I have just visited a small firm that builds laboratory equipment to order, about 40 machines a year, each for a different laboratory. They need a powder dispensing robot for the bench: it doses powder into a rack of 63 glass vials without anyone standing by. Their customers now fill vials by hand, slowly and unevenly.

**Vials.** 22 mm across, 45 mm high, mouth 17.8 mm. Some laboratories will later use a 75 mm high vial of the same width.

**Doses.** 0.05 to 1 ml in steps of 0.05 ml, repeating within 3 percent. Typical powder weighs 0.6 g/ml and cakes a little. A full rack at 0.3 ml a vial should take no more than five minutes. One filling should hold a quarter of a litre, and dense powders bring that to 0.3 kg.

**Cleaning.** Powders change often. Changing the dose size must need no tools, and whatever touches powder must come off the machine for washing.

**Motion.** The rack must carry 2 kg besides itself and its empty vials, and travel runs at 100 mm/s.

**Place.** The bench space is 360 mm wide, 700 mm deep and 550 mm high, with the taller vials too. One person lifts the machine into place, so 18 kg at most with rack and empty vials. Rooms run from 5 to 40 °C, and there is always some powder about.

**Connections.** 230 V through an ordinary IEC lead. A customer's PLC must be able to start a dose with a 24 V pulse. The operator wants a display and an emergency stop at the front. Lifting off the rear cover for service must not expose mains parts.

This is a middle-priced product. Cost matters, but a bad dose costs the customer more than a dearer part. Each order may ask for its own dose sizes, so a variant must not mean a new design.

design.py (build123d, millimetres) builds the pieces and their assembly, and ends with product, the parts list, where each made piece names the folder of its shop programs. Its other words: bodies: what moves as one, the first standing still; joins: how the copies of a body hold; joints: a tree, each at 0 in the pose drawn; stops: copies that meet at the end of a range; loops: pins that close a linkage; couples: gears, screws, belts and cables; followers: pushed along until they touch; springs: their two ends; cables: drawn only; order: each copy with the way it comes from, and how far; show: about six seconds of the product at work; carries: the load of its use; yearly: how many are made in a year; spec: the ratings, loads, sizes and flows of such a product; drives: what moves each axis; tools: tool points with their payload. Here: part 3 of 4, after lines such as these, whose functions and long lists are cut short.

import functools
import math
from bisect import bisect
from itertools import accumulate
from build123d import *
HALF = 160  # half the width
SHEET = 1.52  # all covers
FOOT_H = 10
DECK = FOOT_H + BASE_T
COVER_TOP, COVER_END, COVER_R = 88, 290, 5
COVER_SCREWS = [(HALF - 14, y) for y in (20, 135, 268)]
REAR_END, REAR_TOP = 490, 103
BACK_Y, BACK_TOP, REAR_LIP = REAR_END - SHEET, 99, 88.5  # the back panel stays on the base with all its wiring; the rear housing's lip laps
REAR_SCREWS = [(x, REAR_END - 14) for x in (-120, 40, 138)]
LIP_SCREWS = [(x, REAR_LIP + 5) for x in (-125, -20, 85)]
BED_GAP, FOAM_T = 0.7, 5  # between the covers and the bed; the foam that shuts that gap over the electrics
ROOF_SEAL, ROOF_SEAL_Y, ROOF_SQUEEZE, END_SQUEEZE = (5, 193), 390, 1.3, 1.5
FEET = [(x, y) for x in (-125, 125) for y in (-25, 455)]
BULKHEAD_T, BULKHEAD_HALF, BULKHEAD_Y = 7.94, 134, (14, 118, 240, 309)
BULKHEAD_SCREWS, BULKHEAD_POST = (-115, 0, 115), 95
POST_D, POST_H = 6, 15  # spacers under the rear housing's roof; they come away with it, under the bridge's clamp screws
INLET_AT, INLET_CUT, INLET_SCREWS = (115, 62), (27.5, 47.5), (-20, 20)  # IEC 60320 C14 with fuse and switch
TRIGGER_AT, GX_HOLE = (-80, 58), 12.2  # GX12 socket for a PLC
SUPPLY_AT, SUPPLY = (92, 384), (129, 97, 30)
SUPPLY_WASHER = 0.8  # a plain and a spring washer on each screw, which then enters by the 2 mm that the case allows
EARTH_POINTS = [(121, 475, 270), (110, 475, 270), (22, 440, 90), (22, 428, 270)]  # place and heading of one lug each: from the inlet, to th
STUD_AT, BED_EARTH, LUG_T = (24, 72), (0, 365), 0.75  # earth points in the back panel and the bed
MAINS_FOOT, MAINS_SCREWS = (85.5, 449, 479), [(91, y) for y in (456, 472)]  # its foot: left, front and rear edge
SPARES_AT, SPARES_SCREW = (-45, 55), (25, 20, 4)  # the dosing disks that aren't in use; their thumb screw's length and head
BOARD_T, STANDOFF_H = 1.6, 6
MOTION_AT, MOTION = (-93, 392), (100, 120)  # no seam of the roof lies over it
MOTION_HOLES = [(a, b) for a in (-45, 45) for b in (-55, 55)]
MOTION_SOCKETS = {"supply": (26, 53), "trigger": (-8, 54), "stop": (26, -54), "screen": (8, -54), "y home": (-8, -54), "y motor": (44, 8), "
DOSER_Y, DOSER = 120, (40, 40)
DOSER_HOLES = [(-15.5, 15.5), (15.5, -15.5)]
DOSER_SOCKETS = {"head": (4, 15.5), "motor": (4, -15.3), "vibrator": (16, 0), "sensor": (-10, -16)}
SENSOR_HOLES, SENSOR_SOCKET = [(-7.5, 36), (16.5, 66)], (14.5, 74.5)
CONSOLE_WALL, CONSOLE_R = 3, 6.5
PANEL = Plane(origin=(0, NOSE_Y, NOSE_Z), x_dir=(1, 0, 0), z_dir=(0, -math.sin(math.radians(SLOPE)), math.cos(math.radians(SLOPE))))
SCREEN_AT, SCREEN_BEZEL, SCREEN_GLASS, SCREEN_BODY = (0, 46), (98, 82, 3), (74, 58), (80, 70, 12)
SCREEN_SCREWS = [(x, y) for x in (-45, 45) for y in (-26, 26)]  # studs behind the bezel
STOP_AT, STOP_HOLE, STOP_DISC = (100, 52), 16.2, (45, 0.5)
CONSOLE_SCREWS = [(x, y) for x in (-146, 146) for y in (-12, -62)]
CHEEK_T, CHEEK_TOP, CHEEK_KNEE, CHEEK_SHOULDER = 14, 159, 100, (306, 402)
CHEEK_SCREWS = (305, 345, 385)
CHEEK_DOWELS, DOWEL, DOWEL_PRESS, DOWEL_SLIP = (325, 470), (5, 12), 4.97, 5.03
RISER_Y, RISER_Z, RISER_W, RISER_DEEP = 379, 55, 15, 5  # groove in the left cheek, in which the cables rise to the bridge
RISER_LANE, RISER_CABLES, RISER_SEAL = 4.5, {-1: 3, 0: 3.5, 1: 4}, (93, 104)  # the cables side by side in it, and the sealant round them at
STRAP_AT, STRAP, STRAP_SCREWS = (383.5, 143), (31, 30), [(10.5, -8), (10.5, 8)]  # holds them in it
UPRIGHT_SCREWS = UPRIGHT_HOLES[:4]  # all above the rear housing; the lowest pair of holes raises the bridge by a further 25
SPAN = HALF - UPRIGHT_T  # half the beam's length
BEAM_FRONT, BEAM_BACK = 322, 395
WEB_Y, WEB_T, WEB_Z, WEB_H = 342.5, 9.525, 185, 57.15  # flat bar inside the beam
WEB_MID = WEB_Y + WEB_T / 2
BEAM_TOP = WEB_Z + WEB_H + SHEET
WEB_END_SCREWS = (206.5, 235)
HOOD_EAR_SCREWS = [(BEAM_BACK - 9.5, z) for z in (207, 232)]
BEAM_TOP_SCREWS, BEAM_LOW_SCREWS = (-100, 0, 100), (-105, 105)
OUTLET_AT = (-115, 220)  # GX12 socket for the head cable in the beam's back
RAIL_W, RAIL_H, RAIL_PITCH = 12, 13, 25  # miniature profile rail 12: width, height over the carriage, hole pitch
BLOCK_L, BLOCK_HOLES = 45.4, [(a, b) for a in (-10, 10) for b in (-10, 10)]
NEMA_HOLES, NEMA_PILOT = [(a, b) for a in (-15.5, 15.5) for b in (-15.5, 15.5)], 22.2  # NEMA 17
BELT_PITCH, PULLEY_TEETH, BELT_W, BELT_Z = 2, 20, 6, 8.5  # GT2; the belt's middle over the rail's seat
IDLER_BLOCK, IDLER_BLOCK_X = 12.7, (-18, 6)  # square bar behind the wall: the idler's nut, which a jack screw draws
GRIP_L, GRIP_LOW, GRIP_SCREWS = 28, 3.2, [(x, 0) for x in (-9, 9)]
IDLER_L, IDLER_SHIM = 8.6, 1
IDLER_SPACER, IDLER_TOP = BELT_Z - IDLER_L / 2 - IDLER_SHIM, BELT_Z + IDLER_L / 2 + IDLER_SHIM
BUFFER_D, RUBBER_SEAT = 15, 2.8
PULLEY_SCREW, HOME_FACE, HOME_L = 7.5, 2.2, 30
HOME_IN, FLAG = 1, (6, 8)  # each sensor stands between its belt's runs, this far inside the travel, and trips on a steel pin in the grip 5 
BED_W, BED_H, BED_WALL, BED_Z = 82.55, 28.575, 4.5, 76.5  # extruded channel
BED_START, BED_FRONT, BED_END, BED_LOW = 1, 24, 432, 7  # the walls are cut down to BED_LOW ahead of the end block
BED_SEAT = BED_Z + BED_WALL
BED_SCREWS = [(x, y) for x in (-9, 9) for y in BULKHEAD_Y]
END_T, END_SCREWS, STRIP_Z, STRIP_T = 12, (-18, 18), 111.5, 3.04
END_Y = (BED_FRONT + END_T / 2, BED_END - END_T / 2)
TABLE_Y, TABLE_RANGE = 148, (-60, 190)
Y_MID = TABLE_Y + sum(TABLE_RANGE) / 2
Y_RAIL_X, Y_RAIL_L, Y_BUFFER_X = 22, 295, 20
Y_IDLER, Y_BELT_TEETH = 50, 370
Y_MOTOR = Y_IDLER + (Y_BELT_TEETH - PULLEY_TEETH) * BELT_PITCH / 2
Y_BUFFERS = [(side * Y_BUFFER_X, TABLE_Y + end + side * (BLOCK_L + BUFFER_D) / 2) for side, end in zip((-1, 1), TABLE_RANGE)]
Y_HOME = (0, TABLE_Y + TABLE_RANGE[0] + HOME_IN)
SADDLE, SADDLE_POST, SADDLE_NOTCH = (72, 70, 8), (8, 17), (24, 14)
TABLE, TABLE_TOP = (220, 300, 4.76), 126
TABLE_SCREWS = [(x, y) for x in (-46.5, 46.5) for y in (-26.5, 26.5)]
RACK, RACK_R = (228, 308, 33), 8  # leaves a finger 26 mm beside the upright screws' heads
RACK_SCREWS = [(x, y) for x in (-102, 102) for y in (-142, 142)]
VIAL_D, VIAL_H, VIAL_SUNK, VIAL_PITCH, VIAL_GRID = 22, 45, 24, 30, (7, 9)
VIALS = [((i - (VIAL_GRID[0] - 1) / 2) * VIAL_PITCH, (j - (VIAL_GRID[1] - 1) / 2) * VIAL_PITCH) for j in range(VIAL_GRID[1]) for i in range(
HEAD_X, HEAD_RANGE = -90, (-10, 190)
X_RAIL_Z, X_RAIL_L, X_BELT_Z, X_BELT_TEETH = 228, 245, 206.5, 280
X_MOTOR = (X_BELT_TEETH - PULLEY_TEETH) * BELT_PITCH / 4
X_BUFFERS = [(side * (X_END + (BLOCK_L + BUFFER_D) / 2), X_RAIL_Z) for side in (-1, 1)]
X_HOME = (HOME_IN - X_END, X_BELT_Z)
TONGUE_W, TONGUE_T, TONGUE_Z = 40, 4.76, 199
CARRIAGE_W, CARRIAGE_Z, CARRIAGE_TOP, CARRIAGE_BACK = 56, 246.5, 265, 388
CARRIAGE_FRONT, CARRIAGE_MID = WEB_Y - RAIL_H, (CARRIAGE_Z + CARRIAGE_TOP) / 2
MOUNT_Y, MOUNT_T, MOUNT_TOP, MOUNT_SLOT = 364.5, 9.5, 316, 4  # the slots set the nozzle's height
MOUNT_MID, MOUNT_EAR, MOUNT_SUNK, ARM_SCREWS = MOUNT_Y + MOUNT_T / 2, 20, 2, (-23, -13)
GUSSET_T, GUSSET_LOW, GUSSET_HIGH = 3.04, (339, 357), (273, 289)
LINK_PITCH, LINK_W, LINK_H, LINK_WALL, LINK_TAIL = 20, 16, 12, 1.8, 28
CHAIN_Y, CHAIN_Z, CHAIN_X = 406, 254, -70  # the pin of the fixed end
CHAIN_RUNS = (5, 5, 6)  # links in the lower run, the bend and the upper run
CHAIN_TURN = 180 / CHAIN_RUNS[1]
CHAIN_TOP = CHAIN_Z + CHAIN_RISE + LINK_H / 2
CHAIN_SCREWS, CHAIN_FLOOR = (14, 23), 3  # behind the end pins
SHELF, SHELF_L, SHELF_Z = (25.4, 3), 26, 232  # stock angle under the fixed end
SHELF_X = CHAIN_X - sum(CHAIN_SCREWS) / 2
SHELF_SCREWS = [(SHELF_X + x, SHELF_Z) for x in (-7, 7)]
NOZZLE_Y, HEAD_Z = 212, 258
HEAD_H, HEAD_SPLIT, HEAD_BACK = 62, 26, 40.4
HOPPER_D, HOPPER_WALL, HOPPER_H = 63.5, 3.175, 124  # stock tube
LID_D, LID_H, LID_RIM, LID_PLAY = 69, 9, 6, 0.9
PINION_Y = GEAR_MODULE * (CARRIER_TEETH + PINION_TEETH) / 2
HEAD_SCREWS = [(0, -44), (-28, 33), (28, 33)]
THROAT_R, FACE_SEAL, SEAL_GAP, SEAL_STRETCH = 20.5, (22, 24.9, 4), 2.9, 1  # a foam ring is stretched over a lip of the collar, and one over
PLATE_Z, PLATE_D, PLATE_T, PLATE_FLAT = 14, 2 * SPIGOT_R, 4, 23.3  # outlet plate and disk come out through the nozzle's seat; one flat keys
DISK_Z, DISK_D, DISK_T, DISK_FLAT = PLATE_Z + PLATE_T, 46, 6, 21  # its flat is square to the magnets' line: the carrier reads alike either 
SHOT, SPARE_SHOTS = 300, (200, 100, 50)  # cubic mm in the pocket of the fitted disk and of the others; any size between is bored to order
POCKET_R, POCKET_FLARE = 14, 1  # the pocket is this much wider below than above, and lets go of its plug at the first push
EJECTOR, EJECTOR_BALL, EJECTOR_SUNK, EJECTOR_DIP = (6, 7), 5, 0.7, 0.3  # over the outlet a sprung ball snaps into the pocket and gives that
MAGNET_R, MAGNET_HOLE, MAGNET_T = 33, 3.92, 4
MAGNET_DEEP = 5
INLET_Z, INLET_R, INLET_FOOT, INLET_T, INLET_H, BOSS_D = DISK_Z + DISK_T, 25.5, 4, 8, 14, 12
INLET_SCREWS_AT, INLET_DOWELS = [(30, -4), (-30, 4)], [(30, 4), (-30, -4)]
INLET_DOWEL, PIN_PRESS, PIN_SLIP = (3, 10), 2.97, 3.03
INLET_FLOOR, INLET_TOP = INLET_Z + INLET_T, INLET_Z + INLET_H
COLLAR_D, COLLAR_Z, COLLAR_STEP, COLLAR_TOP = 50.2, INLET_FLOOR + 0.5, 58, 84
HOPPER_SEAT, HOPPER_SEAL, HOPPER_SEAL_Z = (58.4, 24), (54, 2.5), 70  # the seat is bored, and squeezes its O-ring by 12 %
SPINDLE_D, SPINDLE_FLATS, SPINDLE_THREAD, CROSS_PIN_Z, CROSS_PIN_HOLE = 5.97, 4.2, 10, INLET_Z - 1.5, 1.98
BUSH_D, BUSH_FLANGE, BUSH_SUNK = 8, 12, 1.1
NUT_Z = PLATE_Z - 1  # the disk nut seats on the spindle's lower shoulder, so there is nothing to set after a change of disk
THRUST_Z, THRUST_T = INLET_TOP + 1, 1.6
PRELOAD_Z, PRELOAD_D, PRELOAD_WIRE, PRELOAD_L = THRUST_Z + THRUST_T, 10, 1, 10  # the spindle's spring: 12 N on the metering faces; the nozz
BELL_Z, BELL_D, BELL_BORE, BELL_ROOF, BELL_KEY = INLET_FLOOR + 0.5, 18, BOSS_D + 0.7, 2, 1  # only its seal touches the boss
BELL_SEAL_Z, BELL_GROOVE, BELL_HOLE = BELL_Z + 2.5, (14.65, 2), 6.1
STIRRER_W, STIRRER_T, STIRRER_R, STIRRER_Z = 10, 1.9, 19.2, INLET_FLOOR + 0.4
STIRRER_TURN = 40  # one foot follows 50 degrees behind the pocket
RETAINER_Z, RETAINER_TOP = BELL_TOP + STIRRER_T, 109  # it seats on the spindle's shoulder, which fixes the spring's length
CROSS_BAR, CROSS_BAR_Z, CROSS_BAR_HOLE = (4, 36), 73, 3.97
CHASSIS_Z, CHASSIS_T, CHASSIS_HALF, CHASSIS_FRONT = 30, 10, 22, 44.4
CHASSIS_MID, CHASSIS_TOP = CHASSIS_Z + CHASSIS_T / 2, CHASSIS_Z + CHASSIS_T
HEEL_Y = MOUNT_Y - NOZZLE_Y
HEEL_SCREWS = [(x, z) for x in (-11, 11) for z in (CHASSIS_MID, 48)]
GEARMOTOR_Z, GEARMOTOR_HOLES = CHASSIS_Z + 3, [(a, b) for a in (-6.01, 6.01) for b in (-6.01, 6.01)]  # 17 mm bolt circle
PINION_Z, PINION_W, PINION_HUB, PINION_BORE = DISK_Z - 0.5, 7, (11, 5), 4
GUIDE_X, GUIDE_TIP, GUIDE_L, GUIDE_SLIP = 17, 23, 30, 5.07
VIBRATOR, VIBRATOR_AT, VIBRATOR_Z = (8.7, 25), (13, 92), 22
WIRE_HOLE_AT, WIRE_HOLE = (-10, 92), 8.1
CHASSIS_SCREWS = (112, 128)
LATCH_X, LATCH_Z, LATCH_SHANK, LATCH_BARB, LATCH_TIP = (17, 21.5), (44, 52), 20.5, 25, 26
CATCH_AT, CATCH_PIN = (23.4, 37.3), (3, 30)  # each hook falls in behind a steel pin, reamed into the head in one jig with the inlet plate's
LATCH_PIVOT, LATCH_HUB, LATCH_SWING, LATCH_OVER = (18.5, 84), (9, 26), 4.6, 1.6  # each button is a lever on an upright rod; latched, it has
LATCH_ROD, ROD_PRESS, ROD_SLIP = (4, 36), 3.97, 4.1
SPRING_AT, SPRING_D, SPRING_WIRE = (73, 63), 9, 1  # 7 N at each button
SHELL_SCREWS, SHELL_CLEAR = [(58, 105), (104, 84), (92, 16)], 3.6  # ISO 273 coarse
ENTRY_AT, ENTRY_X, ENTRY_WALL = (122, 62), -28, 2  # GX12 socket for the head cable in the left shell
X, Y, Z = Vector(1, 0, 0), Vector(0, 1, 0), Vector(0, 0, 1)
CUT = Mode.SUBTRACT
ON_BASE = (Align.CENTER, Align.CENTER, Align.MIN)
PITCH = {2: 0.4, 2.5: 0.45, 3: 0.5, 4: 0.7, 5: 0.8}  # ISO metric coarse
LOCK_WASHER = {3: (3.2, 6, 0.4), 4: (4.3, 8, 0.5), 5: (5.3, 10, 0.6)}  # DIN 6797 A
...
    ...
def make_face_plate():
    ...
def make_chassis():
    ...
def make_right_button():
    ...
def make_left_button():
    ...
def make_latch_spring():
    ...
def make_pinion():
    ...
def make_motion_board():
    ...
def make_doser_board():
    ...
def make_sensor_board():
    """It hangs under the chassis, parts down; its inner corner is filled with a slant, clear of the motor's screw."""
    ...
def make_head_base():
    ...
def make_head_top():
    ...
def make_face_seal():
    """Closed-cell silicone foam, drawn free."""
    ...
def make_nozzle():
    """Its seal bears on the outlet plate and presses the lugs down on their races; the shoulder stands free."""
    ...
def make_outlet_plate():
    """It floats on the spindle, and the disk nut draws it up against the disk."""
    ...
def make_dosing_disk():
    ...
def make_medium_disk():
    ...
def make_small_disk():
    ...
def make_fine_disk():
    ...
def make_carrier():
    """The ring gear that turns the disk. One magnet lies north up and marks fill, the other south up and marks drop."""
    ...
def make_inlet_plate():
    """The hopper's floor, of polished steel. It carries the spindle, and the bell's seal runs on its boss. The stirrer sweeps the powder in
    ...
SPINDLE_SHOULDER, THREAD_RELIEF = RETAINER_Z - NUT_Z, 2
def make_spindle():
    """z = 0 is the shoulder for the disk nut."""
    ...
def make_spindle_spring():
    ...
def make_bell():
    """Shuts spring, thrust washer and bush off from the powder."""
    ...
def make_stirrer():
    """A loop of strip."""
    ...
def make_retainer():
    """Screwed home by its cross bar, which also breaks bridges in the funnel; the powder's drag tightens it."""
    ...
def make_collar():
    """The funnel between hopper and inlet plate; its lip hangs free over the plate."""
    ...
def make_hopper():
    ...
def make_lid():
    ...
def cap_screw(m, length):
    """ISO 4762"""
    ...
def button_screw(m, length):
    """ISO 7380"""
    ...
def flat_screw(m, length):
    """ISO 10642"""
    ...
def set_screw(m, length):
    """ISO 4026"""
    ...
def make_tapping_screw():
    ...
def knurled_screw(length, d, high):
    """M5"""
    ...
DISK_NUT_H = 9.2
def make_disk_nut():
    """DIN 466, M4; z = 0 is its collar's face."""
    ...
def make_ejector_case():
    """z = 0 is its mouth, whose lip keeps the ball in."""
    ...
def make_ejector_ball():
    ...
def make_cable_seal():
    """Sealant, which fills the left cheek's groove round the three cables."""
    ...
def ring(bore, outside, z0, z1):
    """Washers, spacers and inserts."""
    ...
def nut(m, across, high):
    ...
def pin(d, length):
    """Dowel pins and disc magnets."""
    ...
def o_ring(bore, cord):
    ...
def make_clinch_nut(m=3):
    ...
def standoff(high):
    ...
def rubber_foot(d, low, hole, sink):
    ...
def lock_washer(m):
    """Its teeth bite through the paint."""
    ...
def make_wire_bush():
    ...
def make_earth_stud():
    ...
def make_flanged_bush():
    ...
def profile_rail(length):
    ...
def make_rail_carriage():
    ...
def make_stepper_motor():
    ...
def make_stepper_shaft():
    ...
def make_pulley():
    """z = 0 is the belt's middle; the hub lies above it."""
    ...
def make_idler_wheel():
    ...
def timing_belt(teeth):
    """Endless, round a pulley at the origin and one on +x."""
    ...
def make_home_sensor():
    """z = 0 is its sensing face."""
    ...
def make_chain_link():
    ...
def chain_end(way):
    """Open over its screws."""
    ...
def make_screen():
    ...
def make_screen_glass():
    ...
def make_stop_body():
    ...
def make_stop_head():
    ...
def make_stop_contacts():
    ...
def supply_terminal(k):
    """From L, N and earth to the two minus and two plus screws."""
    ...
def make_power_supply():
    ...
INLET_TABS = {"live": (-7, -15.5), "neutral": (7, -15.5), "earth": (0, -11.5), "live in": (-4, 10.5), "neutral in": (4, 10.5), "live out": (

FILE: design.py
def make_mains_inlet():
    with BuildPart() as inlet:
        with BuildSketch():
            RectangleRounded(31, 51.5, 2)
            Polygon((-25, -4), (-15.5, -24), (15.5, -24), (25, -4), (25, 4), (15.5, 24), (-15.5, 24), (-25, 4), align=None)
        extrude(amount=3)
        with BuildSketch():
            RectangleRounded(INLET_CUT[0] - 0.4, INLET_CUT[1] - 0.4, 2.3)
        extrude(amount=-24)
        with BuildSketch(Plane.XY.offset(3)):
            Polygon((-12.3, -21.8), (12.3, -21.8), (12.3, -10.2), (7.3, -5.2), (-7.3, -5.2), (-12.3, -10.2), align=None)
        extrude(amount=-16.5, mode=CUT)
        with Locations(*[(*INLET_TABS[name], -14) for name in ("live", "neutral", "earth")]):
            Box(2, 4, 15.5, align=ON_BASE)
        with Locations(*[(*at, -32) for at in INLET_TABS.values()]):
            Box(0.8, 4.8, 8, align=ON_BASE)
        block(-9.6, 9.6, 7.5, 20.5, -6, 3, CUT)  # the rocker's well
        block(-3.5, 3.5, -3.7, -1.7, 1.5, 3, CUT)  # notch of the fuse drawer
        countersunk([(x, 0, 3) for x in INLET_SCREWS], -Z, 3, 3)
    return inlet.part


def make_mains_rocker():
    with BuildPart() as rocker:
        with BuildSketch(Plane.XZ):
            Polygon((-8.8, 3.2), (-8.2, -3), (8.2, -3), (8.8, 3.2), (0, 1.8), align=None)
        extrude(amount=6.3, both=True)
    return rocker.part


GX_PINS = {2: [(-2.7, 0), (2.7, 0)], 6: [(0, 0), *((2.7 * math.sin(k * math.tau / 5), 2.7 * math.cos(k * math.tau / 5)) for k in range(5))]}
GX_CUPS, GX_PLUG_END = -10, 35


@functools.cache
def gx_socket(pins):
    """GX12; z = 0 is the panel's back."""
    with BuildPart() as socket:
        revolve(turned([(0, -6.5), (6, -6.5), (6, -2), (7.5, -2), (7.5, 0), (6, 0), (6, 9.5), (4.8, 9.5), (4.8, 1), (0, 1)]), Axis.Z)
        rounds([(x, y, GX_CUPS) for x, y in GX_PINS[pins]], Z, 0.9, 17)
    return socket.part


@functools.cache
def make_head_plug():
    """GX12, in its socket's frame; the screwed ring is drawn fast on it"""
    with BuildPart() as plug:
        revolve(turned([(0, 1), (4.65, 1), (4.65, 9.5), (6, 9.5), (6, 4.5), (7.5, 4.5), (7.5, 13), (6.5, 13), (6.5, 24), (4.5, 27), (4.5, GX_PLUG_END), (0, GX_PLUG_END)]), Axis.Z)
        block(-6.5, 6.5, -2.5, 2.5, GX_PLUG_END - 6, GX_PLUG_END - 1)  # cable clamp
        holes([(x, y, 1) for x, y in GX_PINS[6]], Z, 1, 8)
    return plug.part


def make_ring_terminal():
    with BuildPart() as terminal:
        Cylinder(4, LUG_T, align=ON_BASE)
        block(0, 7, -1.4, 1.4, 0, LUG_T)
        rounds([(6.2, 0, 1.65)], X, 4.3, 10.8)
        holes([(0, 0)], Z, 4.3, 1)
        holes([(17, 0, 1.65)], -X, 2.6, 6)
    return terminal.part


def make_gear_motor():
    with BuildPart() as motor:
        revolve(turned([(0, -55.7), (3.5, -55.7), (3.5, -53.7), (10.95, -53.7), (10.95, -22.2), (10.6, -22.2), (10.6, -21.7), (11, -21.7), (11, 0), (6, 0), (6, 2), (2.05, 2), (2.05, -4), (0, -4)]), Axis.Z)
        holes(GEARMOTOR_HOLES, -Z, 2.5, 4)
        with Locations((-7.2, 0, -56.2), (7.2, 0, -56.2)):
            Box(0.5, 2, 7)
    return motor.part


def make_gear_motor_shaft():
    with BuildPart() as shaft:
        rounds([(0, 0, -3.95)], Z, 4, 15.95)
        chamfer(shaft.edges().group_by(Axis.Z)[-1], 0.4)
        block(1.5, 3, -2, 2, 4, 12, CUT)
    return shaft.part


def make_vibrator():
    with BuildPart() as vibrator:
        Cylinder(VIBRATOR[0] / 2, VIBRATOR[1], align=ON_BASE)
        fillet(vibrator.edges().group_by(Axis.Z)[0], 2)
    return vibrator.part


def make_vial():
    r, wall, neck = VIAL_D / 2, 1.1, VIAL_D / 2 - 1
    with BuildPart() as vial:
        revolve(turned([(0, 0), (r - 1, 0), (r, 1), (r, VIAL_H - 8), (neck, VIAL_H - 5), (neck, VIAL_H - 2.5), (r - 0.2, VIAL_H - 2), (r - 0.2, VIAL_H), (neck - wall, VIAL_H), (neck - wall, VIAL_H - 5), (r - wall, VIAL_H - 8), (r - wall, 1.5), (0, 1.5)]), Axis.Z)
    return vial.part


# Places. In an axis's frame x runs from the idler to the motor, and z = 0 is the rail's seat.

HERE = Location()
Y_AXIS = Location(Plane(origin=(0, 0, BED_SEAT), x_dir=Y, z_dir=Z))
X_AXIS = Location(Plane(origin=(0, WEB_Y, X_BELT_Z), x_dir=X, z_dir=-Y))
AT_TABLE, AT_SADDLE = Pos(0, TABLE_Y, TABLE_TOP), Pos(0, TABLE_Y, BED_SEAT + RAIL_H)
AT_X_RAIL = X_AXIS * Pos(0, X_RAIL_Z - X_BELT_Z)
AT_TONGUE = AT_X_RAIL * Pos(HEAD_X, 0, RAIL_H)
AT_ARM = Pos(HEAD_X, MOUNT_MID, CHAIN_TOP)
AT_HEAD = Pos(HEAD_X, NOZZLE_Y, HEAD_Z)
AT_GEARMOTOR = AT_HEAD * Pos(0, PINION_Y, GEARMOTOR_Z) * Rot(0, 0, -90) * Rot(180, 0, 0)
AT_PINION = AT_HEAD * Pos(0, PINION_Y, PINION_Z)
AT_DOSER = AT_HEAD * Pos(0, DOSER_Y, CHASSIS_TOP + STANDOFF_H)
AT_SENSOR = AT_HEAD * Pos(0, 0, CHASSIS_Z) * Rot(0, 180, 0)
AT_SPINDLE = AT_HEAD * Rot(0, 0, STIRRER_TURN)
AT_MOTION = Pos(*MOTION_AT, DECK + STANDOFF_H)
AT_SUPPLY = Pos(*SUPPLY_AT, DECK) * Rot(0, 0, 90)
AT_INLET = Location(Plane(origin=(INLET_AT[0], BACK_Y, INLET_AT[1]), x_dir=-X, z_dir=Y))
AT_ROCKER = AT_INLET * Pos(0, 14, 2)
AT_TRIGGER = Location(Plane(origin=(TRIGGER_AT[0], BACK_Y - SHEET, TRIGGER_AT[1]), x_dir=-X, z_dir=Y))
AT_SCREEN = Location(PANEL) * Pos(*SCREEN_AT)
AT_STOP = Location(PANEL) * Pos(*STOP_AT, STOP_DISC[1])
AT_EARTH = [Pos(x, y, DECK + LOCK_WASHER[4][2]) * Rot(0, 0, turn) for x, y, turn in EARTH_POINTS]
AT_SPARES = facing((SPARES_AT[0], BACK_Y, SPARES_AT[1]), Y)
AT_EJECTOR = AT_HEAD * Pos(0, POCKET_R, INLET_Z)
RISER_X = CHEEK_T - HALF - RISER_DEEP / 2
ROOF_SEALS = both_sides([(x, ROOF_SEAL_Y) for x in (BED_W / 2 - ROOF_SQUEEZE + ROOF_SEAL[0] / 2, HALF - CHEEK_T + ROOF_SQUEEZE - ROOF_SEAL[0] / 2)])
AT_STUD = Location(BACK) * Pos(*STUD_AT) * Rot(0, 0, -90)
AT_LUG = AT_STUD * Pos(0, 0, SHEET + LOCK_WASHER[4][2])
AT_BED_LUG = Pos(*BED_EARTH, BED_Z - LOCK_WASHER[4][2]) * Rot(180, 0, 0)
HEAD_SOCKETS = [facing((OUTLET_AT[0], BEAM_BACK - SHEET, OUTLET_AT[1]), Y), AT_HEAD * facing((ENTRY_X + ENTRY_WALL, *ENTRY_AT), -X)]
MOTORS = [Y_AXIS * Pos(Y_MOTOR, 0, -BED_WALL) * Rot(0, 0, 180), X_AXIS * Pos(X_MOTOR, 0, -WEB_T) * Rot(0, 0, -90)]
PULLEYS = [MOTORS[0] * Pos(0, 0, BED_WALL + BELT_Z), MOTORS[1] * Pos(0, 0, WEB_T + BELT_Z) * Rot(0, 180, 0)]
IDLERS = [Y_AXIS * Pos(Y_IDLER, 0), X_AXIS * Pos(-X_MOTOR, 0)]
GRIPS = [Y_AXIS * Pos(TABLE_Y, 0), X_AXIS * Pos(HEAD_X, 0)]
HOMES = [Pos(*Y_HOME, BED_SEAT), X_AXIS * Pos(X_HOME[0], X_HOME[1] - X_BELT_Z)]
BUFFERS = [*(Pos(x, y, BED_SEAT) for x, y in Y_BUFFERS), *(AT_X_RAIL * Pos(x, 0) for x, z in X_BUFFERS)]
WALLS = (BED_WALL, WEB_T)
LINKS = [Pos(at) * Rot(0, -heading, 0) for at, heading in chain_pins()]
COVER_NUTS = both_sides(COVER_SCREWS) + REAR_SCREWS
CHEEK_BOLTS, CHEEK_PINS = (both_sides([(HALF - CHEEK_T / 2, y) for y in row]) for row in (CHEEK_SCREWS, CHEEK_DOWELS))
UPRIGHT_BOLTS = [facing((side * (HALF - CHEEK_T), y, z), X * -side) for side in (1, -1) for y, z in UPRIGHT_SCREWS]
HEEL_BOLTS = [AT_HEAD * facing((x, HEEL_Y + MOUNT_T, z), Y) for x, z in HEEL_SCREWS]
POSTS = [(side * BULKHEAD_POST, BULKHEAD_Y[-1]) for side in (-1, 1)]


def seats(points, z, way, frame=HERE):
    """Places at height z of a frame; a screw's head looks along way."""
    return [frame * facing((x, y, z), way) for x, y in points]


def flat_on_side(x, y=0, z=0):
    return Location(Plane(origin=(x, y, z), x_dir=Y, z_dir=X))


if __name__ == "__main__":
    bulkhead, end_block, belt_grip, gusset = make_bulkhead(), make_end_block(), make_belt_grip(), make_gusset()
    table_rail, link, vial, bush = profile_rail(Y_RAIL_L), make_chain_link(), make_vial(), make_flanged_bush()
    idler_block, face_seal, roof_seal = make_idler_block(), make_face_seal(), make_roof_seal()
    home_sensor, terminal, thumb_screw, tapping_screw = make_home_sensor(), make_ring_terminal(), knurled_screw(40, 18, 3.5), make_tapping_screw()
    washer_3, washer_4, washer_5, insert_3 = ring(3.2, 7, 0, 0.5), ring(4.3, 9, 0, 0.8), ring(5.3, 10, 0, 1), ring(3, 4, -5, 0)
    on_rail, on_grip, on_block = tongue_screws()
    assembly = Compound(children=[
        Pos(0, 0, FOOT_H) * make_base_plate(),  # Base plate-1
        *[place * rubber_foot(20, 17, 4.3, 9) for place in seats(FEET, FOOT_H, Z)],  # Foot
        *[place * cap_screw(4, 8) for place in seats(FEET, FOOT_H - RUBBER_SEAT, -Z)],  # Foot screw
        *[Pos(0, y, DECK) * Rot(90, 0, 0) * bulkhead for y in BULKHEAD_Y],  # Bulkhead
        *[place * cap_screw(4, 16) for place in seats([(x, y) for y in BULKHEAD_Y for x in BULKHEAD_SCREWS], FOOT_H, -Z)],  # Bulkhead screw
        HERE * make_right_cover(),  # Right cover-1
        HERE * make_left_cover(),  # Left cover-1
        HERE * make_rear_housing(),  # Rear housing-1
        *[place * roof_seal for place in seats(ROOF_SEALS, REAR_TOP - SHEET - FOAM_T, Z)],  # Roof seal
        Pos(0, BED_END + FOAM_T, BED_Z) * Rot(90, 0, 0) * make_end_seal(),  # End seal-1
        Pos(RISER_X, RISER_Y, RISER_SEAL[0]) * make_cable_seal(),  # Cable seal-1
        HERE * make_back_panel(),  # Back panel-1
        *[place * make_clinch_nut() for place in seats(LIP_SCREWS, SHEET, Z, Location(BACK))],  # Lip nut
        *[place * lock_washer(3) for place in seats(LIP_SCREWS, -SHEET, -Z, Location(BACK))],  # Lip washer
        *[place * button_screw(3, 8) for place in seats(LIP_SCREWS, -SHEET - LOCK_WASHER[3][2], -Z, Location(BACK))],  # Lip screw
        HERE * make_mains_cover(),  # Mains cover-1
        *[place * lock_washer(3) for place in seats(MAINS_SCREWS, DECK + SHEET, Z)],  # Mains cover washer
        *[place * cap_screw(3, 8) for place in seats(MAINS_SCREWS, DECK + SHEET + LOCK_WASHER[3][2], Z)],  # Mains cover screw
        AT_SPARES * make_medium_disk(),  # Medium disk-1
        AT_SPARES * Pos(0, 0, DISK_T) * make_small_disk(),  # Small disk-1
        AT_SPARES * Pos(0, 0, 2 * DISK_T) * make_fine_disk(),  # Fine disk-1
        AT_SPARES * facing((0, 0, -SHEET), -Z) * make_clinch_nut(5),  # Spares nut-1
        AT_SPARES * Pos(0, 0, len(SPARE_SHOTS) * DISK_T) * knurled_screw(*SPARES_SCREW),  # Spares screw-1
        *[place * make_clinch_nut() for place in seats(COVER_NUTS, DECK + SHEET, Z)],  # Cover nut
        *[place * lock_washer(3) for place in seats(COVER_NUTS, FOOT_H, -Z)],  # Cover washer
        *[place * button_screw(3, 10) for place in seats(COVER_NUTS, FOOT_H - LOCK_WASHER[3][2], -Z)],  # Cover screw
        *[place * ring(3.2, POST_D, 0, POST_H) for place in seats(POSTS, COVER_TOP - SHEET, Z)],  # Housing post
        *[place * button_screw(3, 25) for place in seats(POSTS, REAR_TOP, Z)],  # Housing screw
        HERE * make_console(),  # Console-1
        *[place * ring(4, 5, -8, 0) for place in seats(CONSOLE_SCREWS, DECK, -Z)],  # Console insert
        *[place * cap_screw(4, 12) for place in seats(CONSOLE_SCREWS, FOOT_H, -Z)],  # Console screw
        AT_SCREEN * make_screen(),  # Touch screen-1
        AT_SCREEN * Pos(0, 0, SCREEN_BEZEL[2] - 2) * make_screen_glass(),  # Screen glass-1
        *[place * washer_3 for place in seats(SCREEN_SCREWS, -CONSOLE_WALL, -Z, AT_SCREEN)],  # Screen washer
        *[place * nut(3, 5.5, 2.4) for place in seats(SCREEN_SCREWS, -CONSOLE_WALL - 0.5, -Z, AT_SCREEN)],  # Screen nut
        AT_STOP * ring(STOP_HOLE, STOP_DISC[0], -STOP_DISC[1], 0),  # Stop disc-1
        AT_STOP * make_stop_body(),  # Stop body-1
        AT_STOP * make_stop_head(),  # Stop head-1
        AT_STOP * Pos(0, 0, -STOP_DISC[1] - CONSOLE_WALL) * ring(16, 20, -4, 0),  # Stop nut-1
        AT_STOP * make_stop_contacts(),  # Stop contacts-1
        AT_SUPPLY * make_power_supply(),  # Power supply-1
        *[place * ring(3.2, 9, 0, SUPPLY_WASHER) for place in seats(supply_screws(), FOOT_H, -Z)],  # Supply washer
        *[place * ring(3.1, 6.2, 0, SUPPLY_WASHER) for place in seats(supply_screws(), FOOT_H - SUPPLY_WASHER, -Z)],  # Supply spring washer
        *[place * cap_screw(3, 10) for place in seats(supply_screws(), FOOT_H - 2 * SUPPLY_WASHER, -Z)],  # Supply screw
        AT_INLET * make_mains_inlet(),  # Mains inlet-1
        AT_ROCKER * Rot(0, -9, 0) * make_mains_rocker(),  # Mains rocker-1
        *[place * make_clinch_nut() for place in seats([(x, 0) for x in INLET_SCREWS], -SHEET, -Z, AT_INLET)],  # Inlet nut
        *[place * flat_screw(3, 8) for place in seats([(x, 0) for x in INLET_SCREWS], 3, Z, AT_INLET)],  # Inlet screw
        AT_TRIGGER * gx_socket(2),  # Trigger socket-1
        AT_TRIGGER * Pos(0, 0, SHEET) * nut(12, 14, 2),  # Trigger nut-1
        *[place * Pos(0, 0, -LOCK_WASHER[4][2]) * lock_washer(4) for place in (*AT_EARTH, AT_LUG, AT_BED_LUG)],  # Earth washer
        *[place * terminal for place in AT_EARTH],  # Earth terminal
        *[place * Pos(0, 0, LUG_T) * washer_4 for place in AT_EARTH],  # Lug washer
        *[place * Pos(0, 0, LUG_T + 0.8) * cap_screw(4, 8) for place in AT_EARTH],  # Earth screw
        AT_STUD * make_earth_stud(),  # Earth stud-1
        AT_LUG * terminal,  # Housing terminal-1
        AT_LUG * Pos(0, 0, LUG_T) * nut(4, 7, 3.2),  # Earth nut-1
        AT_MOTION * make_motion_board(),  # Motion board-1
        *[place * standoff(STANDOFF_H) for place in seats(MOTION_HOLES, -STANDOFF_H, Z, AT_MOTION) + seats(DOSER_HOLES, -STANDOFF_H, Z, AT_DOSER)],  # Board post
        *[place * button_screw(3, 6) for place in seats(MOTION_HOLES, BOARD_T, Z, AT_MOTION) + seats(DOSER_HOLES, BOARD_T, Z, AT_DOSER)],  # Board screw
        Pos(0, 0, BED_SEAT) * make_bed(),  # Bed-1
        *[place * flat_screw(4, 12) for place in seats(BED_SCREWS, BED_SEAT, Z)],  # Bed screw
        AT_BED_LUG * terminal,  # Bed terminal-1
        AT_BED_LUG * Pos(0, 0, LUG_T) * cap_screw(4, 6),  # Bed earth screw-1
        *[Pos(0, y, BED_SEAT) * end_block for y in END_Y],  # End block
        *[place * cap_screw(3, 10) for place in seats([(x, y) for y in END_Y for x in END_SCREWS], BED_Z, -Z)],  # End block screw
        Pos(0, 0, STRIP_Z) * make_dust_strip(),  # Dust strip-1
        *[place * button_screw(3, 8) for place in seats([(x, y) for y in END_Y for x in END_SCREWS], STRIP_Z + STRIP_T, Z)],  # Strip screw
        *[Y_AXIS * Pos(Y_MID, side * Y_RAIL_X) * table_rail for side in (-1, 1)],  # Table rail
        *[Y_AXIS * Pos(TABLE_Y, side * Y_RAIL_X) * make_rail_carriage() for side in (-1, 1)],  # Table runner
        *[place * cap_screw(3, 8) for place in seats(both_sides([(Y_RAIL_X, Y_MID + y) for y in rail_holes(Y_RAIL_L)]), BED_SEAT + 3.5, Z)],  # Table rail screw
        *[place * make_stepper_motor() for place in MOTORS],  # Stepper motor
        *[place * make_stepper_shaft() for place in MOTORS],  # Stepper shaft
        *[place * cap_screw(3, 8) for place in seats(NEMA_HOLES, BED_WALL, Z, MOTORS[0])],  # Table motor screw
        *[place * cap_screw(3, 10) for place in seats(NEMA_HOLES, WEB_T - 3.3, Z, MOTORS[1])],  # Bridge motor screw
        *[place * make_pulley() for place in PULLEYS],  # Pulley
        *[place * facing((0, 7, PULLEY_SCREW), Y) * set_screw(3, 5) for place in PULLEYS],  # Pulley screw
        *[place * ring(5.2, 10, 0, IDLER_SPACER) for place in IDLERS],  # Idler spacer
        *[place * Pos(0, 0, z) * ring(5.1, 7, 0, IDLER_SHIM) for place in IDLERS for z in (IDLER_SPACER, IDLER_TOP - IDLER_SHIM)],  # Idler shim
        *[place * Pos(0, 0, BELT_Z) * ring(5, 7, -IDLER_L / 2, IDLER_L / 2) for place in IDLERS],  # Idler core
        *[place * Pos(0, 0, BELT_Z) * make_idler_wheel() for place in IDLERS],  # Idler wheel
        IDLERS[0] * Pos(0, 0, IDLER_TOP) * button_screw(5, 30),  # Table idler screw-1
        IDLERS[1] * Pos(0, 0, IDLER_TOP) * button_screw(5, 35),  # Bridge idler screw-1
        *[place * Pos(0, 0, -wall) * idler_block for place, wall in zip(IDLERS, WALLS)],  # Idler block
        facing((0, BULKHEAD_Y[0] - BULKHEAD_T / 2, BED_Z - IDLER_BLOCK / 2), -Y) * cap_screw(3, 30),  # Table jack screw-1
        facing((-HALF, WEB_Y + WEB_T + IDLER_BLOCK / 2, X_BELT_Z), -X) * cap_screw(3, 20),  # Bridge jack screw-1
        IDLERS[0] * Pos(0, 0, BELT_Z) * timing_belt(Y_BELT_TEETH),  # Table belt-1
        IDLERS[1] * Pos(0, 0, BELT_Z) * timing_belt(X_BELT_TEETH),  # Bridge belt-1
        *[place * belt_grip for place in GRIPS],  # Belt grip
        *[place * insert_3 for grip in GRIPS for place in seats(GRIP_SCREWS, RAIL_H, Z, grip)],  # Grip insert
        *[place * Pos(0, 0, GRIP_LOW) * pin(*FLAG) for place in GRIPS],  # Home flag
        *[place * Pos(0, 0, HOME_FACE) * home_sensor for place in HOMES],  # Home sensor
        *[place * facing((0, 0, -wall), -Z) * nut(5, 7, 2.5) for place, wall in zip(HOMES, WALLS)],  # Sensor nut
        *[place * Rot(180, 0, 0) * rubber_foot(BUFFER_D, BUFFER_D, 3.3, 6.8) for place in BUFFERS],  # Buffer
        *[place * Pos(0, 0, RUBBER_SEAT) * cap_screw(3, 8) for place in BUFFERS],  # Buffer screw
        AT_SADDLE * make_saddle(),  # Saddle-1
        *[place * cap_screw(3, 8) for place in seats(saddle_screws(), SADDLE[2] - 3, Z, AT_SADDLE)],  # Saddle screw
        *[place * cap_screw(3, 10) for place in seats(GRIP_SCREWS, RAIL_H + SADDLE[2] - 3, Z, GRIPS[0])],  # Table grip screw
        AT_TABLE * Pos(0, 0, -TABLE[2]) * make_table_plate(),  # Table plate-1
        *[place * flat_screw(4, 12) for place in seats(TABLE_SCREWS, 0, Z, AT_TABLE)],  # Table screw
        AT_TABLE * make_rack(),  # Rack-1
        *[place * thumb_screw for place in seats(RACK_SCREWS, RACK[2], Z, AT_TABLE)],  # Thumb screw
        *[place * vial for place in seats(VIALS, RACK[2] - VIAL_SUNK, Z, AT_TABLE)],  # Vial
        flat_on_side(HALF - CHEEK_T) * make_right_cheek(),  # Right cheek-1
        flat_on_side(CHEEK_T - HALF) * make_left_cheek(),  # Left cheek-1
        *[place * pin(*DOWEL) for place in seats(CHEEK_PINS, FOOT_H, Z)],  # Cheek dowel
        *[place * lock_washer(5) for place in seats(CHEEK_BOLTS, FOOT_H, -Z)],  # Cheek washer
        *[place * cap_screw(5, 16) for place in seats(CHEEK_BOLTS, FOOT_H - LOCK_WASHER[5][2], -Z)],  # Cheek screw
        flat_on_side(CHEEK_T - HALF, *STRAP_AT) * make_cable_strap(),  # Cable strap-1
        *[place * button_screw(3, 6) for place in seats(strap_screws(), SHEET, Z, flat_on_side(CHEEK_T - HALF))],  # Strap screw
        flat_on_side(SPAN) * make_right_upright(),  # Right upright-1
        flat_on_side(-SPAN) * make_left_upright(),  # Left upright-1
        *[place * washer_5 for place in UPRIGHT_BOLTS],  # Upright washer
        *[place * Pos(0, 0, 1) * cap_screw(5, 14) for place in UPRIGHT_BOLTS],  # Upright screw
        X_AXIS * make_beam_web(),  # Beam web-1
        *[facing((side * HALF, WEB_MID, z), X * side) * flat_screw(4, 16) for side in (1, -1) for z in WEB_END_SCREWS],  # Web screw
        AT_X_RAIL * profile_rail(X_RAIL_L),  # Bridge rail-1
        AT_X_RAIL * Pos(HEAD_X, 0) * make_rail_carriage(),  # Bridge runner-1
        *[place * cap_screw(3, 8) for place in seats([(x, 0) for x in rail_holes(X_RAIL_L)], 3.5, Z, AT_X_RAIL)],  # Bridge rail screw
        HERE * make_beam_front(),  # Beam front-1
        HERE * make_beam_hood(),  # Beam hood-1
        *[place * button_screw(3, 6) for place in seats([(x, WEB_MID) for x in BEAM_TOP_SCREWS], BEAM_TOP, Z)],  # Hood screw
        *[facing((side * (HALF + SHEET), y, z), X * side) * button_screw(3, 6) for side in (1, -1) for y, z in HOOD_EAR_SCREWS],  # Hood ear screw
        *[place * button_screw(3, 6) for place in seats([(x, WEB_MID) for x in BEAM_LOW_SCREWS], BEAM_UNDER, -Z)],  # Front screw
        *[place * gx_socket(6) for place in HEAD_SOCKETS],  # Head socket
        *[place * Pos(0, 0, wall) * nut(12, 14, 2) for place, wall in zip(HEAD_SOCKETS, (SHEET, ENTRY_WALL))],  # Socket nut
        *[place * make_head_plug() for place in HEAD_SOCKETS],  # Head plug
        Pos(SHELF_X, BEAM_BACK, CHAIN_Z - LINK_H / 2) * make_chain_shelf(),  # Chain shelf-1
        *[facing((x, BEAM_BACK - SHEET, z), -Y) * make_clinch_nut() for x, z in SHELF_SCREWS],  # Shelf nut
        *[facing((x, BEAM_BACK + SHELF[1], z), Y) * button_screw(3, 8) for x, z in SHELF_SCREWS],  # Shelf screw
        LINKS[0] * chain_end(-1),  # Chain anchor-1
        *[place * link for place in LINKS[:-1]],  # Chain link
        LINKS[-1] * chain_end(1),  # Chain driver-1
        *[end * Pos(side * x, 0, CHAIN_FLOOR - LINK_H / 2) * flat_screw(3, 6) for side, end in ((-1, LINKS[0]), (1, LINKS[-1])) for x in CHAIN_SCREWS],  # Chain screw
        AT_TONGUE * make_carriage_tongue(),  # Carriage tongue-1
        *[place * flat_screw(3, 8) for place in seats(on_rail, TONGUE_T, Z, AT_TONGUE)],  # Tongue screw
        *[place * flat_screw(3, 10) for place in seats(on_grip, TONGUE_T, Z, AT_TONGUE)],  # Bridge grip screw
        *[place * flat_screw(4, 12) for place in seats(on_block, TONGUE_T, Z, AT_TONGUE)],  # Block screw
        Pos(HEAD_X, CARRIAGE_FRONT, CARRIAGE_MID) * make_carriage_block(),  # Carriage block-1
        *[flat_on_side(HEAD_X + x, MOUNT_MID, CARRIAGE_TOP) * gusset for x in (CARRIAGE_W / 2, -CARRIAGE_W / 2 - GUSSET_T)],  # Gusset
        *[facing((HEAD_X + side * (CARRIAGE_W / 2 + GUSSET_T), y, z), X * side) * button_screw(4, 10) for side in (1, -1) for y, z in gusset_screws()],  # Gusset screw

        Pos(HEAD_X, MOUNT_MID, CARRIAGE_TOP) * Rot(90, 0, 0) * make_mounting_plate(),  # Mounting plate-1
        AT_ARM * make_chain_arm(),  # Chain arm-1
        *[place * button_screw(3, 8) for place in seats(arm_screws()[0], GUSSET_T, Z, AT_ARM)],  # Arm screw
        AT_HEAD * make_chassis(),  # Chassis-1
        *[place * washer_4 for place in HEEL_BOLTS],  # Heel washer
        *[place * Pos(0, 0, 0.8) * cap_screw(4, 20) for place in HEEL_BOLTS],  # Heel screw
        *[AT_HEAD * facing((side * GUIDE_X, GUIDE_TIP, CHASSIS_MID), Y) * pin(5, GUIDE_L) for side in (1, -1)],  # Guide pin
        AT_GEARMOTOR * make_gear_motor(),  # Gear motor-1
        AT_GEARMOTOR * Rot(0, 0, -90) * make_gear_motor_shaft(),  # Gear motor shaft-1
        *[place * cap_screw(2.5, 6) for place in seats(GEARMOTOR_HOLES, GEARMOTOR_Z - CHASSIS_Z, Z, AT_GEARMOTOR)],  # Gear motor screw
        AT_PINION * make_pinion(),  # Pinion-1
        AT_PINION * facing((PINION_HUB[0] / 2, 0, PINION_W + PINION_HUB[1] / 2), X) * set_screw(3, 4),  # Pinion screw-1
        AT_HEAD * Pos(*VIBRATOR_AT, VIBRATOR_Z) * make_vibrator(),  # Vibrator-1
        AT_HEAD * facing((VIBRATOR_AT[0] + VIBRATOR[0] / 2 + 4, VIBRATOR_AT[1], CHASSIS_MID), X) * set_screw(3, 4),  # Vibrator screw-1
        AT_HEAD * Pos(*WIRE_HOLE_AT, CHASSIS_TOP) * make_wire_bush(),  # Wire sleeve-1
        AT_DOSER * make_doser_board(),  # Doser board-1
        AT_SENSOR * make_sensor_board(),  # Sensor board-1
        *[place * cap_screw(2, 6) for place in seats(SENSOR_HOLES, BOARD_T, Z, AT_SENSOR)],  # Sensor board screw
        AT_HEAD * make_right_button(),  # Right button-1
        AT_HEAD * make_left_button(),  # Left button-1
        *[place * pin(*LATCH_ROD) for place in seats(both_sides([LATCH_PIVOT]), CHASSIS_Z, Z, AT_HEAD)],  # Latch rod
        AT_HEAD * facing((-LATCH_X[0], *SPRING_AT), X) * make_latch_spring(),  # Latch spring-1
        AT_HEAD * make_face_plate(),  # Face plate-1
        AT_HEAD * make_right_shell(),  # Right shell-1
        AT_HEAD * make_left_shell(),  # Left shell-1
        *[AT_HEAD * facing((-3, y, z), -X) * tapping_screw for y, z in SHELL_SCREWS],  # Shell screw
        *[AT_HEAD * facing((-CHASSIS_HALF - 2.5, y, CHASSIS_MID), -X) * cap_screw(3, 8) for y in CHASSIS_SCREWS],  # Chassis screw
        AT_HEAD * make_head_base(),  # Head base-1
        AT_HEAD * make_head_top(),  # Head top-1
        *[place * insert_3 for place in seats(HEAD_SCREWS, HEAD_SPLIT, -Z, AT_HEAD)],  # Head insert
        *[place * cap_screw(3, 25) for place in seats(HEAD_SCREWS, 6, -Z, AT_HEAD)],  # Head screw
        *[place * pin(*CATCH_PIN) for place in seats(both_sides([CATCH_AT]), HEAD_SPLIT, Z, AT_HEAD)],  # Catch pin
        *[place * pin(*INLET_DOWEL) for place in seats(INLET_DOWELS, INLET_Z + INLET_FOOT, Z, AT_HEAD)],  # Plate dowel
        *[place * insert_3 for place in seats(INLET_SCREWS_AT, INLET_FLOOR, -Z, AT_HEAD)],  # Plate insert
        *[place * button_screw(3, 8) for place in seats(INLET_SCREWS_AT, INLET_Z + INLET_FOOT, -Z, AT_HEAD)],  # Plate screw
        AT_HEAD * Pos(0, 0, PLATE_Z) * make_outlet_plate(),  # Outlet plate-1
        *[AT_HEAD * facing((0, 0, z), way) * bush for z, way in ((PLATE_Z, -Z), (INLET_TOP, Z), (INLET_Z + BUSH_SUNK, -Z))],  # Spindle bush
        AT_SPINDLE * Pos(0, 0, NUT_Z) * make_spindle(),  # Spindle-1
        AT_SPINDLE * Pos(0, 0, NUT_Z - DISK_NUT_H) * make_disk_nut(),  # Disk nut-1
        AT_SPINDLE * facing((-6, 0, CROSS_PIN_Z), X) * pin(2, 12),  # Cross pin-1
        AT_HEAD * Pos(0, 0, DISK_Z) * make_dosing_disk(),  # Dosing disk-1
        AT_HEAD * Pos(0, 0, DISK_Z) * make_carrier(),  # Carrier-1
        *[place * pin(4, MAGNET_T) for place in seats([(0, MAGNET_R), (0, -MAGNET_R)], DISK_Z + MAGNET_DEEP - MAGNET_T, Z, AT_HEAD)],  # Magnet
        AT_HEAD * Pos(0, 0, INLET_Z) * make_inlet_plate(),  # Inlet plate-1
        AT_EJECTOR * Pos(0, 0, EJECTOR_SUNK) * make_ejector_case(),  # Ejector case-1
        AT_EJECTOR * Pos(0, 0, EJECTOR_BALL / 2) * make_ejector_ball(),  # Ejector ball-1
        AT_HEAD * Pos(0, 0, THRUST_Z) * ring(6.4, 12, 0, THRUST_T),  # Thrust washer-1
        AT_HEAD * Pos(0, 0, PRELOAD_Z) * make_spindle_spring(),  # Spindle spring-1
        AT_SPINDLE * Pos(0, 0, BELL_Z) * make_bell(),  # Bell-1
        AT_HEAD * Pos(0, 0, BELL_SEAL_Z) * o_ring(BOSS_D, 1.5),  # Bell seal-1
        AT_SPINDLE * Pos(0, 0, STIRRER_Z) * make_stirrer(),  # Stirrer-1
        AT_SPINDLE * Pos(0, 0, RETAINER_Z) * make_retainer(),  # Retainer-1
        AT_SPINDLE * facing((0, -CROSS_BAR[1] / 2, CROSS_BAR_Z), Y) * pin(*CROSS_BAR),  # Cross bar-1
        AT_HEAD * Pos(0, 0, COLLAR_Z) * make_collar(),  # Collar-1
        AT_HEAD * Pos(0, 0, HOPPER_SEAL_Z) * o_ring(*HOPPER_SEAL),  # Hopper seal-1
        AT_HEAD * Pos(0, 0, HEAD_H) * make_hopper(),  # Hopper-1
        AT_HEAD * Pos(0, 0, HEAD_H + HOPPER_H - LID_RIM) * make_lid(),  # Lid-1
        AT_HEAD * make_nozzle(),  # Nozzle-1
        *[AT_HEAD * Pos(0, 0, z) * face_seal for z in (INLET_FLOOR + SEAL_GAP - FACE_SEAL[2], PLATE_Z - SEAL_GAP)],  # Face seal
    ])


def at(frame, *point):
    return [round(v, 2) for v in (frame * Pos(*point)).position]


def way(frame, direction):
    return [round(v, 3) for v in (frame * Pos(direction)).position - frame.position]


def copies(name, first, last=None):
    """Names of the first so many copies, or of those from first to last."""
    return [f"{name}-{k}" for k in (range(first, last + 1) if last else range(1, first + 1))]


def made(name, material, finish, **more):
    return {name: {"folder": name.lower().replace(" ", "_"), "material": material, "finish": finish, **more}}


def standard(size, *names, **more):
    return {name: {"bought": size, **more} for name in names}


def unit(name, sold_as, material, finish, grams, **more):
    return {name: {"bought": sold_as, "material": material, "finish": finish, "grams": grams, **more}}


def threads(male, d, pitch, points, z0, z1):
    return [{"male": male, "d": d, "pitch": pitch, "from": [x, y, z0], "to": [x, y, z1]} for x, y in points]


def put(names, direction=None, travel=40, **more):
    step = {"put": [names] if isinstance(names, str) else names, **more}
    return step if direction is None else {**step, "from": list(direction), "travel": travel}


def group(name, steps, direction=None, travel=40, **more):
    return [{"group": name, "steps": steps}, put("@" + name, direction, travel, **more)]


def run(body, d, corners):
    """Points of a cable that goes from corner to corner in bends of three and a half diameters."""
    corners = [Vector(c) for c in corners]
    ways = [(b - a).normalized() for a, b in zip(corners, corners[1:])]
    points = [(corners[0], ways[0])]
    for corner, before, after in zip(corners[1:], ways, ways[1:]):
        reach = 3.5 * d * math.tan(math.radians(before.get_angle(after)) / 2)
        points += [(corner - before * reach, before), (corner + after * reach, after)]
    points.append((corners[-1], ways[-1]))
    points = [points[0], *(b for a, b in zip(points, points[1:]) if (b[0] - a[0]).dot(b[1]) > 0.5)]
    return [[body, [round(v, 2) for v in p], [round(v, 3) for v in w]] for p, w in points]


def cable(d, colour, *corners, body="frame"):
    return {"d": d, "finish": f"{colour} plastic", "through": run(body, d, corners)}


def tab(name, out=0):
    return at(AT_INLET, *INLET_TABS[name], -32 - out)


def terminal_at(k, up=0):
    return at(AT_SUPPLY, supply_terminal(k) + Z * up)


def socket(name, up=0, aside=0, behind=0):
    x, y = MOTION_SOCKETS[name]
    return at(AT_MOTION, x + aside, y + behind, BOARD_T + up)


def doser_socket(name, up=0, aside=0, behind=0):
    x, y = DOSER_SOCKETS[name]
    return at(AT_DOSER, x + aside, y + behind, BOARD_T + up)


def riser(lane, low, high):
    """Up the left cheek's groove, in one of three lanes."""
    return [(RISER_X, RISER_Y + RISER_LANE * lane, z) for z in (low, high)]


def head_cable():
    """From the plug on the beam, through the chain, to the plug on the drive body."""
    chain = [[f"link {k + 1}", at(place, LINK_PITCH / 2, 0, 0.5), way(place, X)] for k, place in enumerate(LINKS[:-1])]
    (start, loop), (end, turn) = ([at(place, 0, 0, GX_PLUG_END + out) for out in (0, 15)] for place in HEAD_SOCKETS)
    fixed = [start, loop, (*loop[:2], CHAIN_Z + 1), (loop[0], CHAIN_Y, CHAIN_Z + 1), at(LINKS[0], -8, 0, 1)]
    leave = at(LINKS[-1], 8, 0, 1)
    return {"d": 4, "finish": "black plastic", "through": run("frame", 4, fixed) + chain + run("carriage", 4, [leave, (turn[0], *leave[1:]), turn, end])}


def to_vial(column, row):
    """Brings a vial under the nozzle. The chain's bend rolls along at half the carriage's pace; its first and middle pin take up the rest."""
    x, y = VIALS[row * VIAL_GRID[0] + column]
    start = CHAIN_RUNS[0] + (x - HEAD_X) / (2 * LINK_PITCH)
    chain = {f"link {k + 1}": CHAIN_TURN * max(0, min(k + 0.5, start + CHAIN_RUNS[1]) - max(k - 0.5, start)) - BENDS[k] for k in range(1, LINK_COUNT) if k != sum(CHAIN_RUNS[:2])}
    return {"move": {"bridge": x - HEAD_X, "table": NOZZLE_Y - TABLE_Y - y, **chain}, "seconds": 0.35, "steady": True}


def shot(count):
    """A turn of the disk."""
    return {"move": {"disk": 360 * count}, "seconds": 1.65, "steady": True}


PLATE, FOLDED = "aluminium 6061-T6", "aluminium 5052-H32"
WHITE, DARK, BLACK = "#e6e6e6 paint", "#5c5c5e paint", "black anodised"
STEPPER = "NEMA 17 stepper motor with plug socket, 40 long, D shaft 5, 1.7 A, 0.42 N m"
GEAR_MOTOR = "DC motor with planetary gearbox, 22 across, 24 V 5 W, 90 rpm, 0.25 N m"
RAIL = "profile rail and carriage miniature 12, long, {} long, 3.72 kN"
BELT = "timing belt round-tooth 2 mm, 6 wide, endless, {} long, {} teeth"
IDLER = "toothed idler pulley GT2, 20 teeth, 6 mm belt, on two ball bearings, bore 5"
CHAIN = "cable chain 8 x 9 inside, pitch 20, bend radius 32, 16 snap-open links with end brackets for cable ties"
SCREEN = "resistive touch screen module 3.5 inch with bezel and four M3 studs, serial, 5 V 1.5 W"
STOP = "emergency stop switch for a 16 mm hole, mushroom head 30, two break contacts, 24 V 3 A"
INLET = "IEC appliance inlet with switch and fuse, C14, 10 A, screwed"
GX_SOCKET = "GX aviation connector, 12 mm panel socket, {} pins, 125 V, {} A"
GX_NUT = "thin nut M12 x 1, 14 across flats"
PROXIMITY = "inductive proximity sensor M5 x 0.5, 1.5 mm, NPN, 24 V 0.2 W"
LUG_M4 = "insulated ring lug for an M4 screw, 1.5 mm2"
PLUNGER = "press-fit ball plunger 6 x 7, stainless case, acetal ball 5, light spring 1.5 to 3 N, stroke 1"
TOOTHED = "toothed lock washer DIN 6797 A, M{}"
CENTRE, LINK_COUNT = [(0, 0)], sum(CHAIN_RUNS)
TABLE_RAIL_SCREWS = copies("Table rail screw", 2 * len(rail_holes(Y_RAIL_L)))
COVERED = [name for name, y in zip(TABLE_RAIL_SCREWS, 2 * rail_holes(Y_RAIL_L)) if abs(Y_MID + y - TABLE_Y) < BLOCK_L / 2 + 3]  # under the runners
PANEL_OUT = PANEL.z_dir
PULLEY_TURN = 360 / (PULLEY_TEETH * BELT_PITCH)  # degrees for each mm of travel

PIECES = {
    **made("Base plate", PLATE, DARK), **made("Bulkhead", PLATE, "aluminium"),
    **made("Right cover", FOLDED, WHITE), **made("Left cover", FOLDED, WHITE), **made("Rear housing", FOLDED, DARK), **made("Console", "PA12", "#b6b6b6 paint"),
    **made("Back panel", FOLDED, DARK), **made("Mains cover", FOLDED, "aluminium"), **made("Roof seal", "foam", "black rubber"), **made("End seal", "foam", "black rubber"),
    **made("Right cheek", PLATE, DARK), **made("Left cheek", PLATE, DARK), **made("Right upright", PLATE, DARK), **made("Left upright", PLATE, DARK), **made("Cable strap", FOLDED, DARK),
    **made("Beam web", PLATE, "aluminium"), **made("Beam front", FOLDED, WHITE), **made("Beam hood", FOLDED, DARK), **made("Chain shelf", "aluminium 6063-T6", BLACK),
    **made("Bed", "aluminium 6063-T6", BLACK), **made("End block", PLATE, "aluminium"), **made("Dust strip", FOLDED, BLACK), **made("Saddle", PLATE, "aluminium"),
    **made("Belt grip", "PA12", "white plastic"), **made("Idler block", PLATE, "aluminium"), **made("Table plate", PLATE, DARK), **made("Rack", "HDPE", "#e6e6d8 plastic"),
    **made("Carriage tongue", PLATE, BLACK), **made("Carriage block", PLATE, BLACK), **made("Gusset", FOLDED, BLACK), **made("Mounting plate", PLATE, BLACK), **made("Chain arm", FOLDED, BLACK),
    **made("Chassis", PLATE, "aluminium"), **made("Right shell", "PA12", "#d8d8ca paint"), **made("Left shell", "PA12", "#d8d8ca paint"), **made("Face plate", "PA12", "#6c6c70 paint"),
    **made("Right button", "PA12", "#a81a26 paint"), **made("Left button", "PA12", "#a81a26 paint"), **made("Latch spring", "stainless steel 304", "stainless steel"), **made("Pinion", "brass C360", "brass"),
    **made("Head base", "PA12", "#b2b2b2 paint"), **made("Head top", "PA12", "#b2b2b2 paint"), **made("Nozzle", "resin", "#e8e8e2 plastic"),
    **made("Outlet plate", "stainless steel 316", "stainless steel"), **made("Dosing disk", "acetal (POM)", "white plastic"), **made("Carrier", "acetal (POM)", "white plastic"), **made("Inlet plate", "stainless steel 316", "stainless steel"),
    **made("Medium disk", "acetal (POM)", "white plastic"), **made("Small disk", "acetal (POM)", "white plastic"), **made("Fine disk", "acetal (POM)", "white plastic"),
    **made("Spindle", "stainless steel 316", "stainless steel",
           threads=threads(True, 4, PITCH[4], CENTRE, SPINDLE_SHOULDER + THREAD_RELIEF, SPINDLE_SHOULDER + SPINDLE_THREAD) + threads(True, 4, PITCH[4], CENTRE, -THREAD_RELIEF, -SPINDLE_THREAD)),
    **made("Retainer", "stainless steel 316", "stainless steel", threads=threads(False, 4, PITCH[4], CENTRE, 0, SPINDLE_THREAD + 1.5)),
    **made("Bell", "stainless steel 316", "stainless steel"), **made("Spindle spring", "stainless steel 304", "stainless steel"), **made("Face seal", "foam", "white rubber"),
    **made("Stirrer", "stainless steel 316", "stainless steel"), **made("Collar", PLATE, "aluminium"), **made("Hopper", "acrylic", "clear"), **made("Lid", "acetal (POM)", "white plastic"),
    **made("Motion board", "FR4", "green plastic"), **made("Doser board", "FR4", "green plastic"), **made("Sensor board", "FR4", "green plastic"),
    **standard("ISO4762 M2x6", "Sensor board screw"), **standard("ISO4762 M2.5x6", "Gear motor screw"),
    **standard("ISO4762 M3x8", "Table rail screw", "Bridge rail screw", "Table motor screw", "Buffer screw", "Saddle screw", "Chassis screw", "Mains cover screw"),
    **standard("ISO4762 M3x10", "Supply screw", "End block screw", "Bridge motor screw", "Table grip screw"), **standard("ISO4762 M3x25", "Head screw"),
    **standard("ISO4762 M3x20", "Bridge jack screw"), **standard("ISO4762 M3x30", "Table jack screw"),
    **standard("ISO4762 M4x8", "Foot screw", "Earth screw"), **standard("ISO4762 M4x6", "Bed earth screw"), **standard("STUD M4x10", "Earth stud"), **standard("ISO4032 M4", "Earth nut"),
    **standard("ISO4762 M4x12", "Console screw"), **standard("ISO10642 M4x16", "Web screw"), **standard("ISO4762 M4x16", "Bulkhead screw"), **standard("ISO4762 M4x20", "Heel screw"),
    **standard("ISO4762 M5x14", "Upright screw"), **standard("ISO4762 M5x16", "Cheek screw"),
    **standard("ISO4032 M3", "Screen nut"), **standard("ISO7089 M3", "Screen washer"), **standard("ISO7380 M3x10", "Cover screw"), **standard("ISO7380 M3x25", "Housing screw"),
    **standard("ISO7380 M3x6", "Hood screw", "Strap screw", "Board screw", "Front screw"), **standard("ISO7380 M3x8", "Arm screw", "Strip screw", "Shelf screw", "Lip screw"),
    **standard("ISO7380 M3x6", "Hood ear screw", finish="zinc steel"), **standard("ISO7380 M3x8", "Plate screw", finish="stainless steel"), **standard("DIN466 M4", "Disk nut", finish="stainless steel"),
    **standard("ISO7380 M4x10", "Gusset screw", finish="zinc steel"), **standard("ISO7380 M5x30", "Table idler screw"), **standard("ISO7380 M5x35", "Bridge idler screw"),
    **standard("ISO10642 M3x6", "Chain screw"), **standard("ISO10642 M3x8", "Inlet screw", "Tongue screw"), **standard("ISO10642 M3x10", "Bridge grip screw"), **standard("ISO10642 M4x12", "Bed screw", "Table screw", "Block screw"),
    **standard("ISO4026 M3x4", "Pinion screw", "Vibrator screw"), **standard("ISO4026 M3x5", "Pulley screw"), **standard("TAPPING 2.9x13", "Shell screw"),
    **standard("ISO7089 M4", "Heel washer", "Lug washer"), **standard("ISO7089 M5", "Upright washer"), **standard("ISO7089 M6", "Thrust washer", finish="stainless steel"),
    **standard("CLINCH M3", "Cover nut", "Inlet nut", "Shelf nut", "Lip nut"), **standard("CLINCH M5", "Spares nut"), **standard("INSERT M3x5", "Grip insert", "Head insert", "Plate insert"), **standard("INSERT M4x8", "Console insert"),
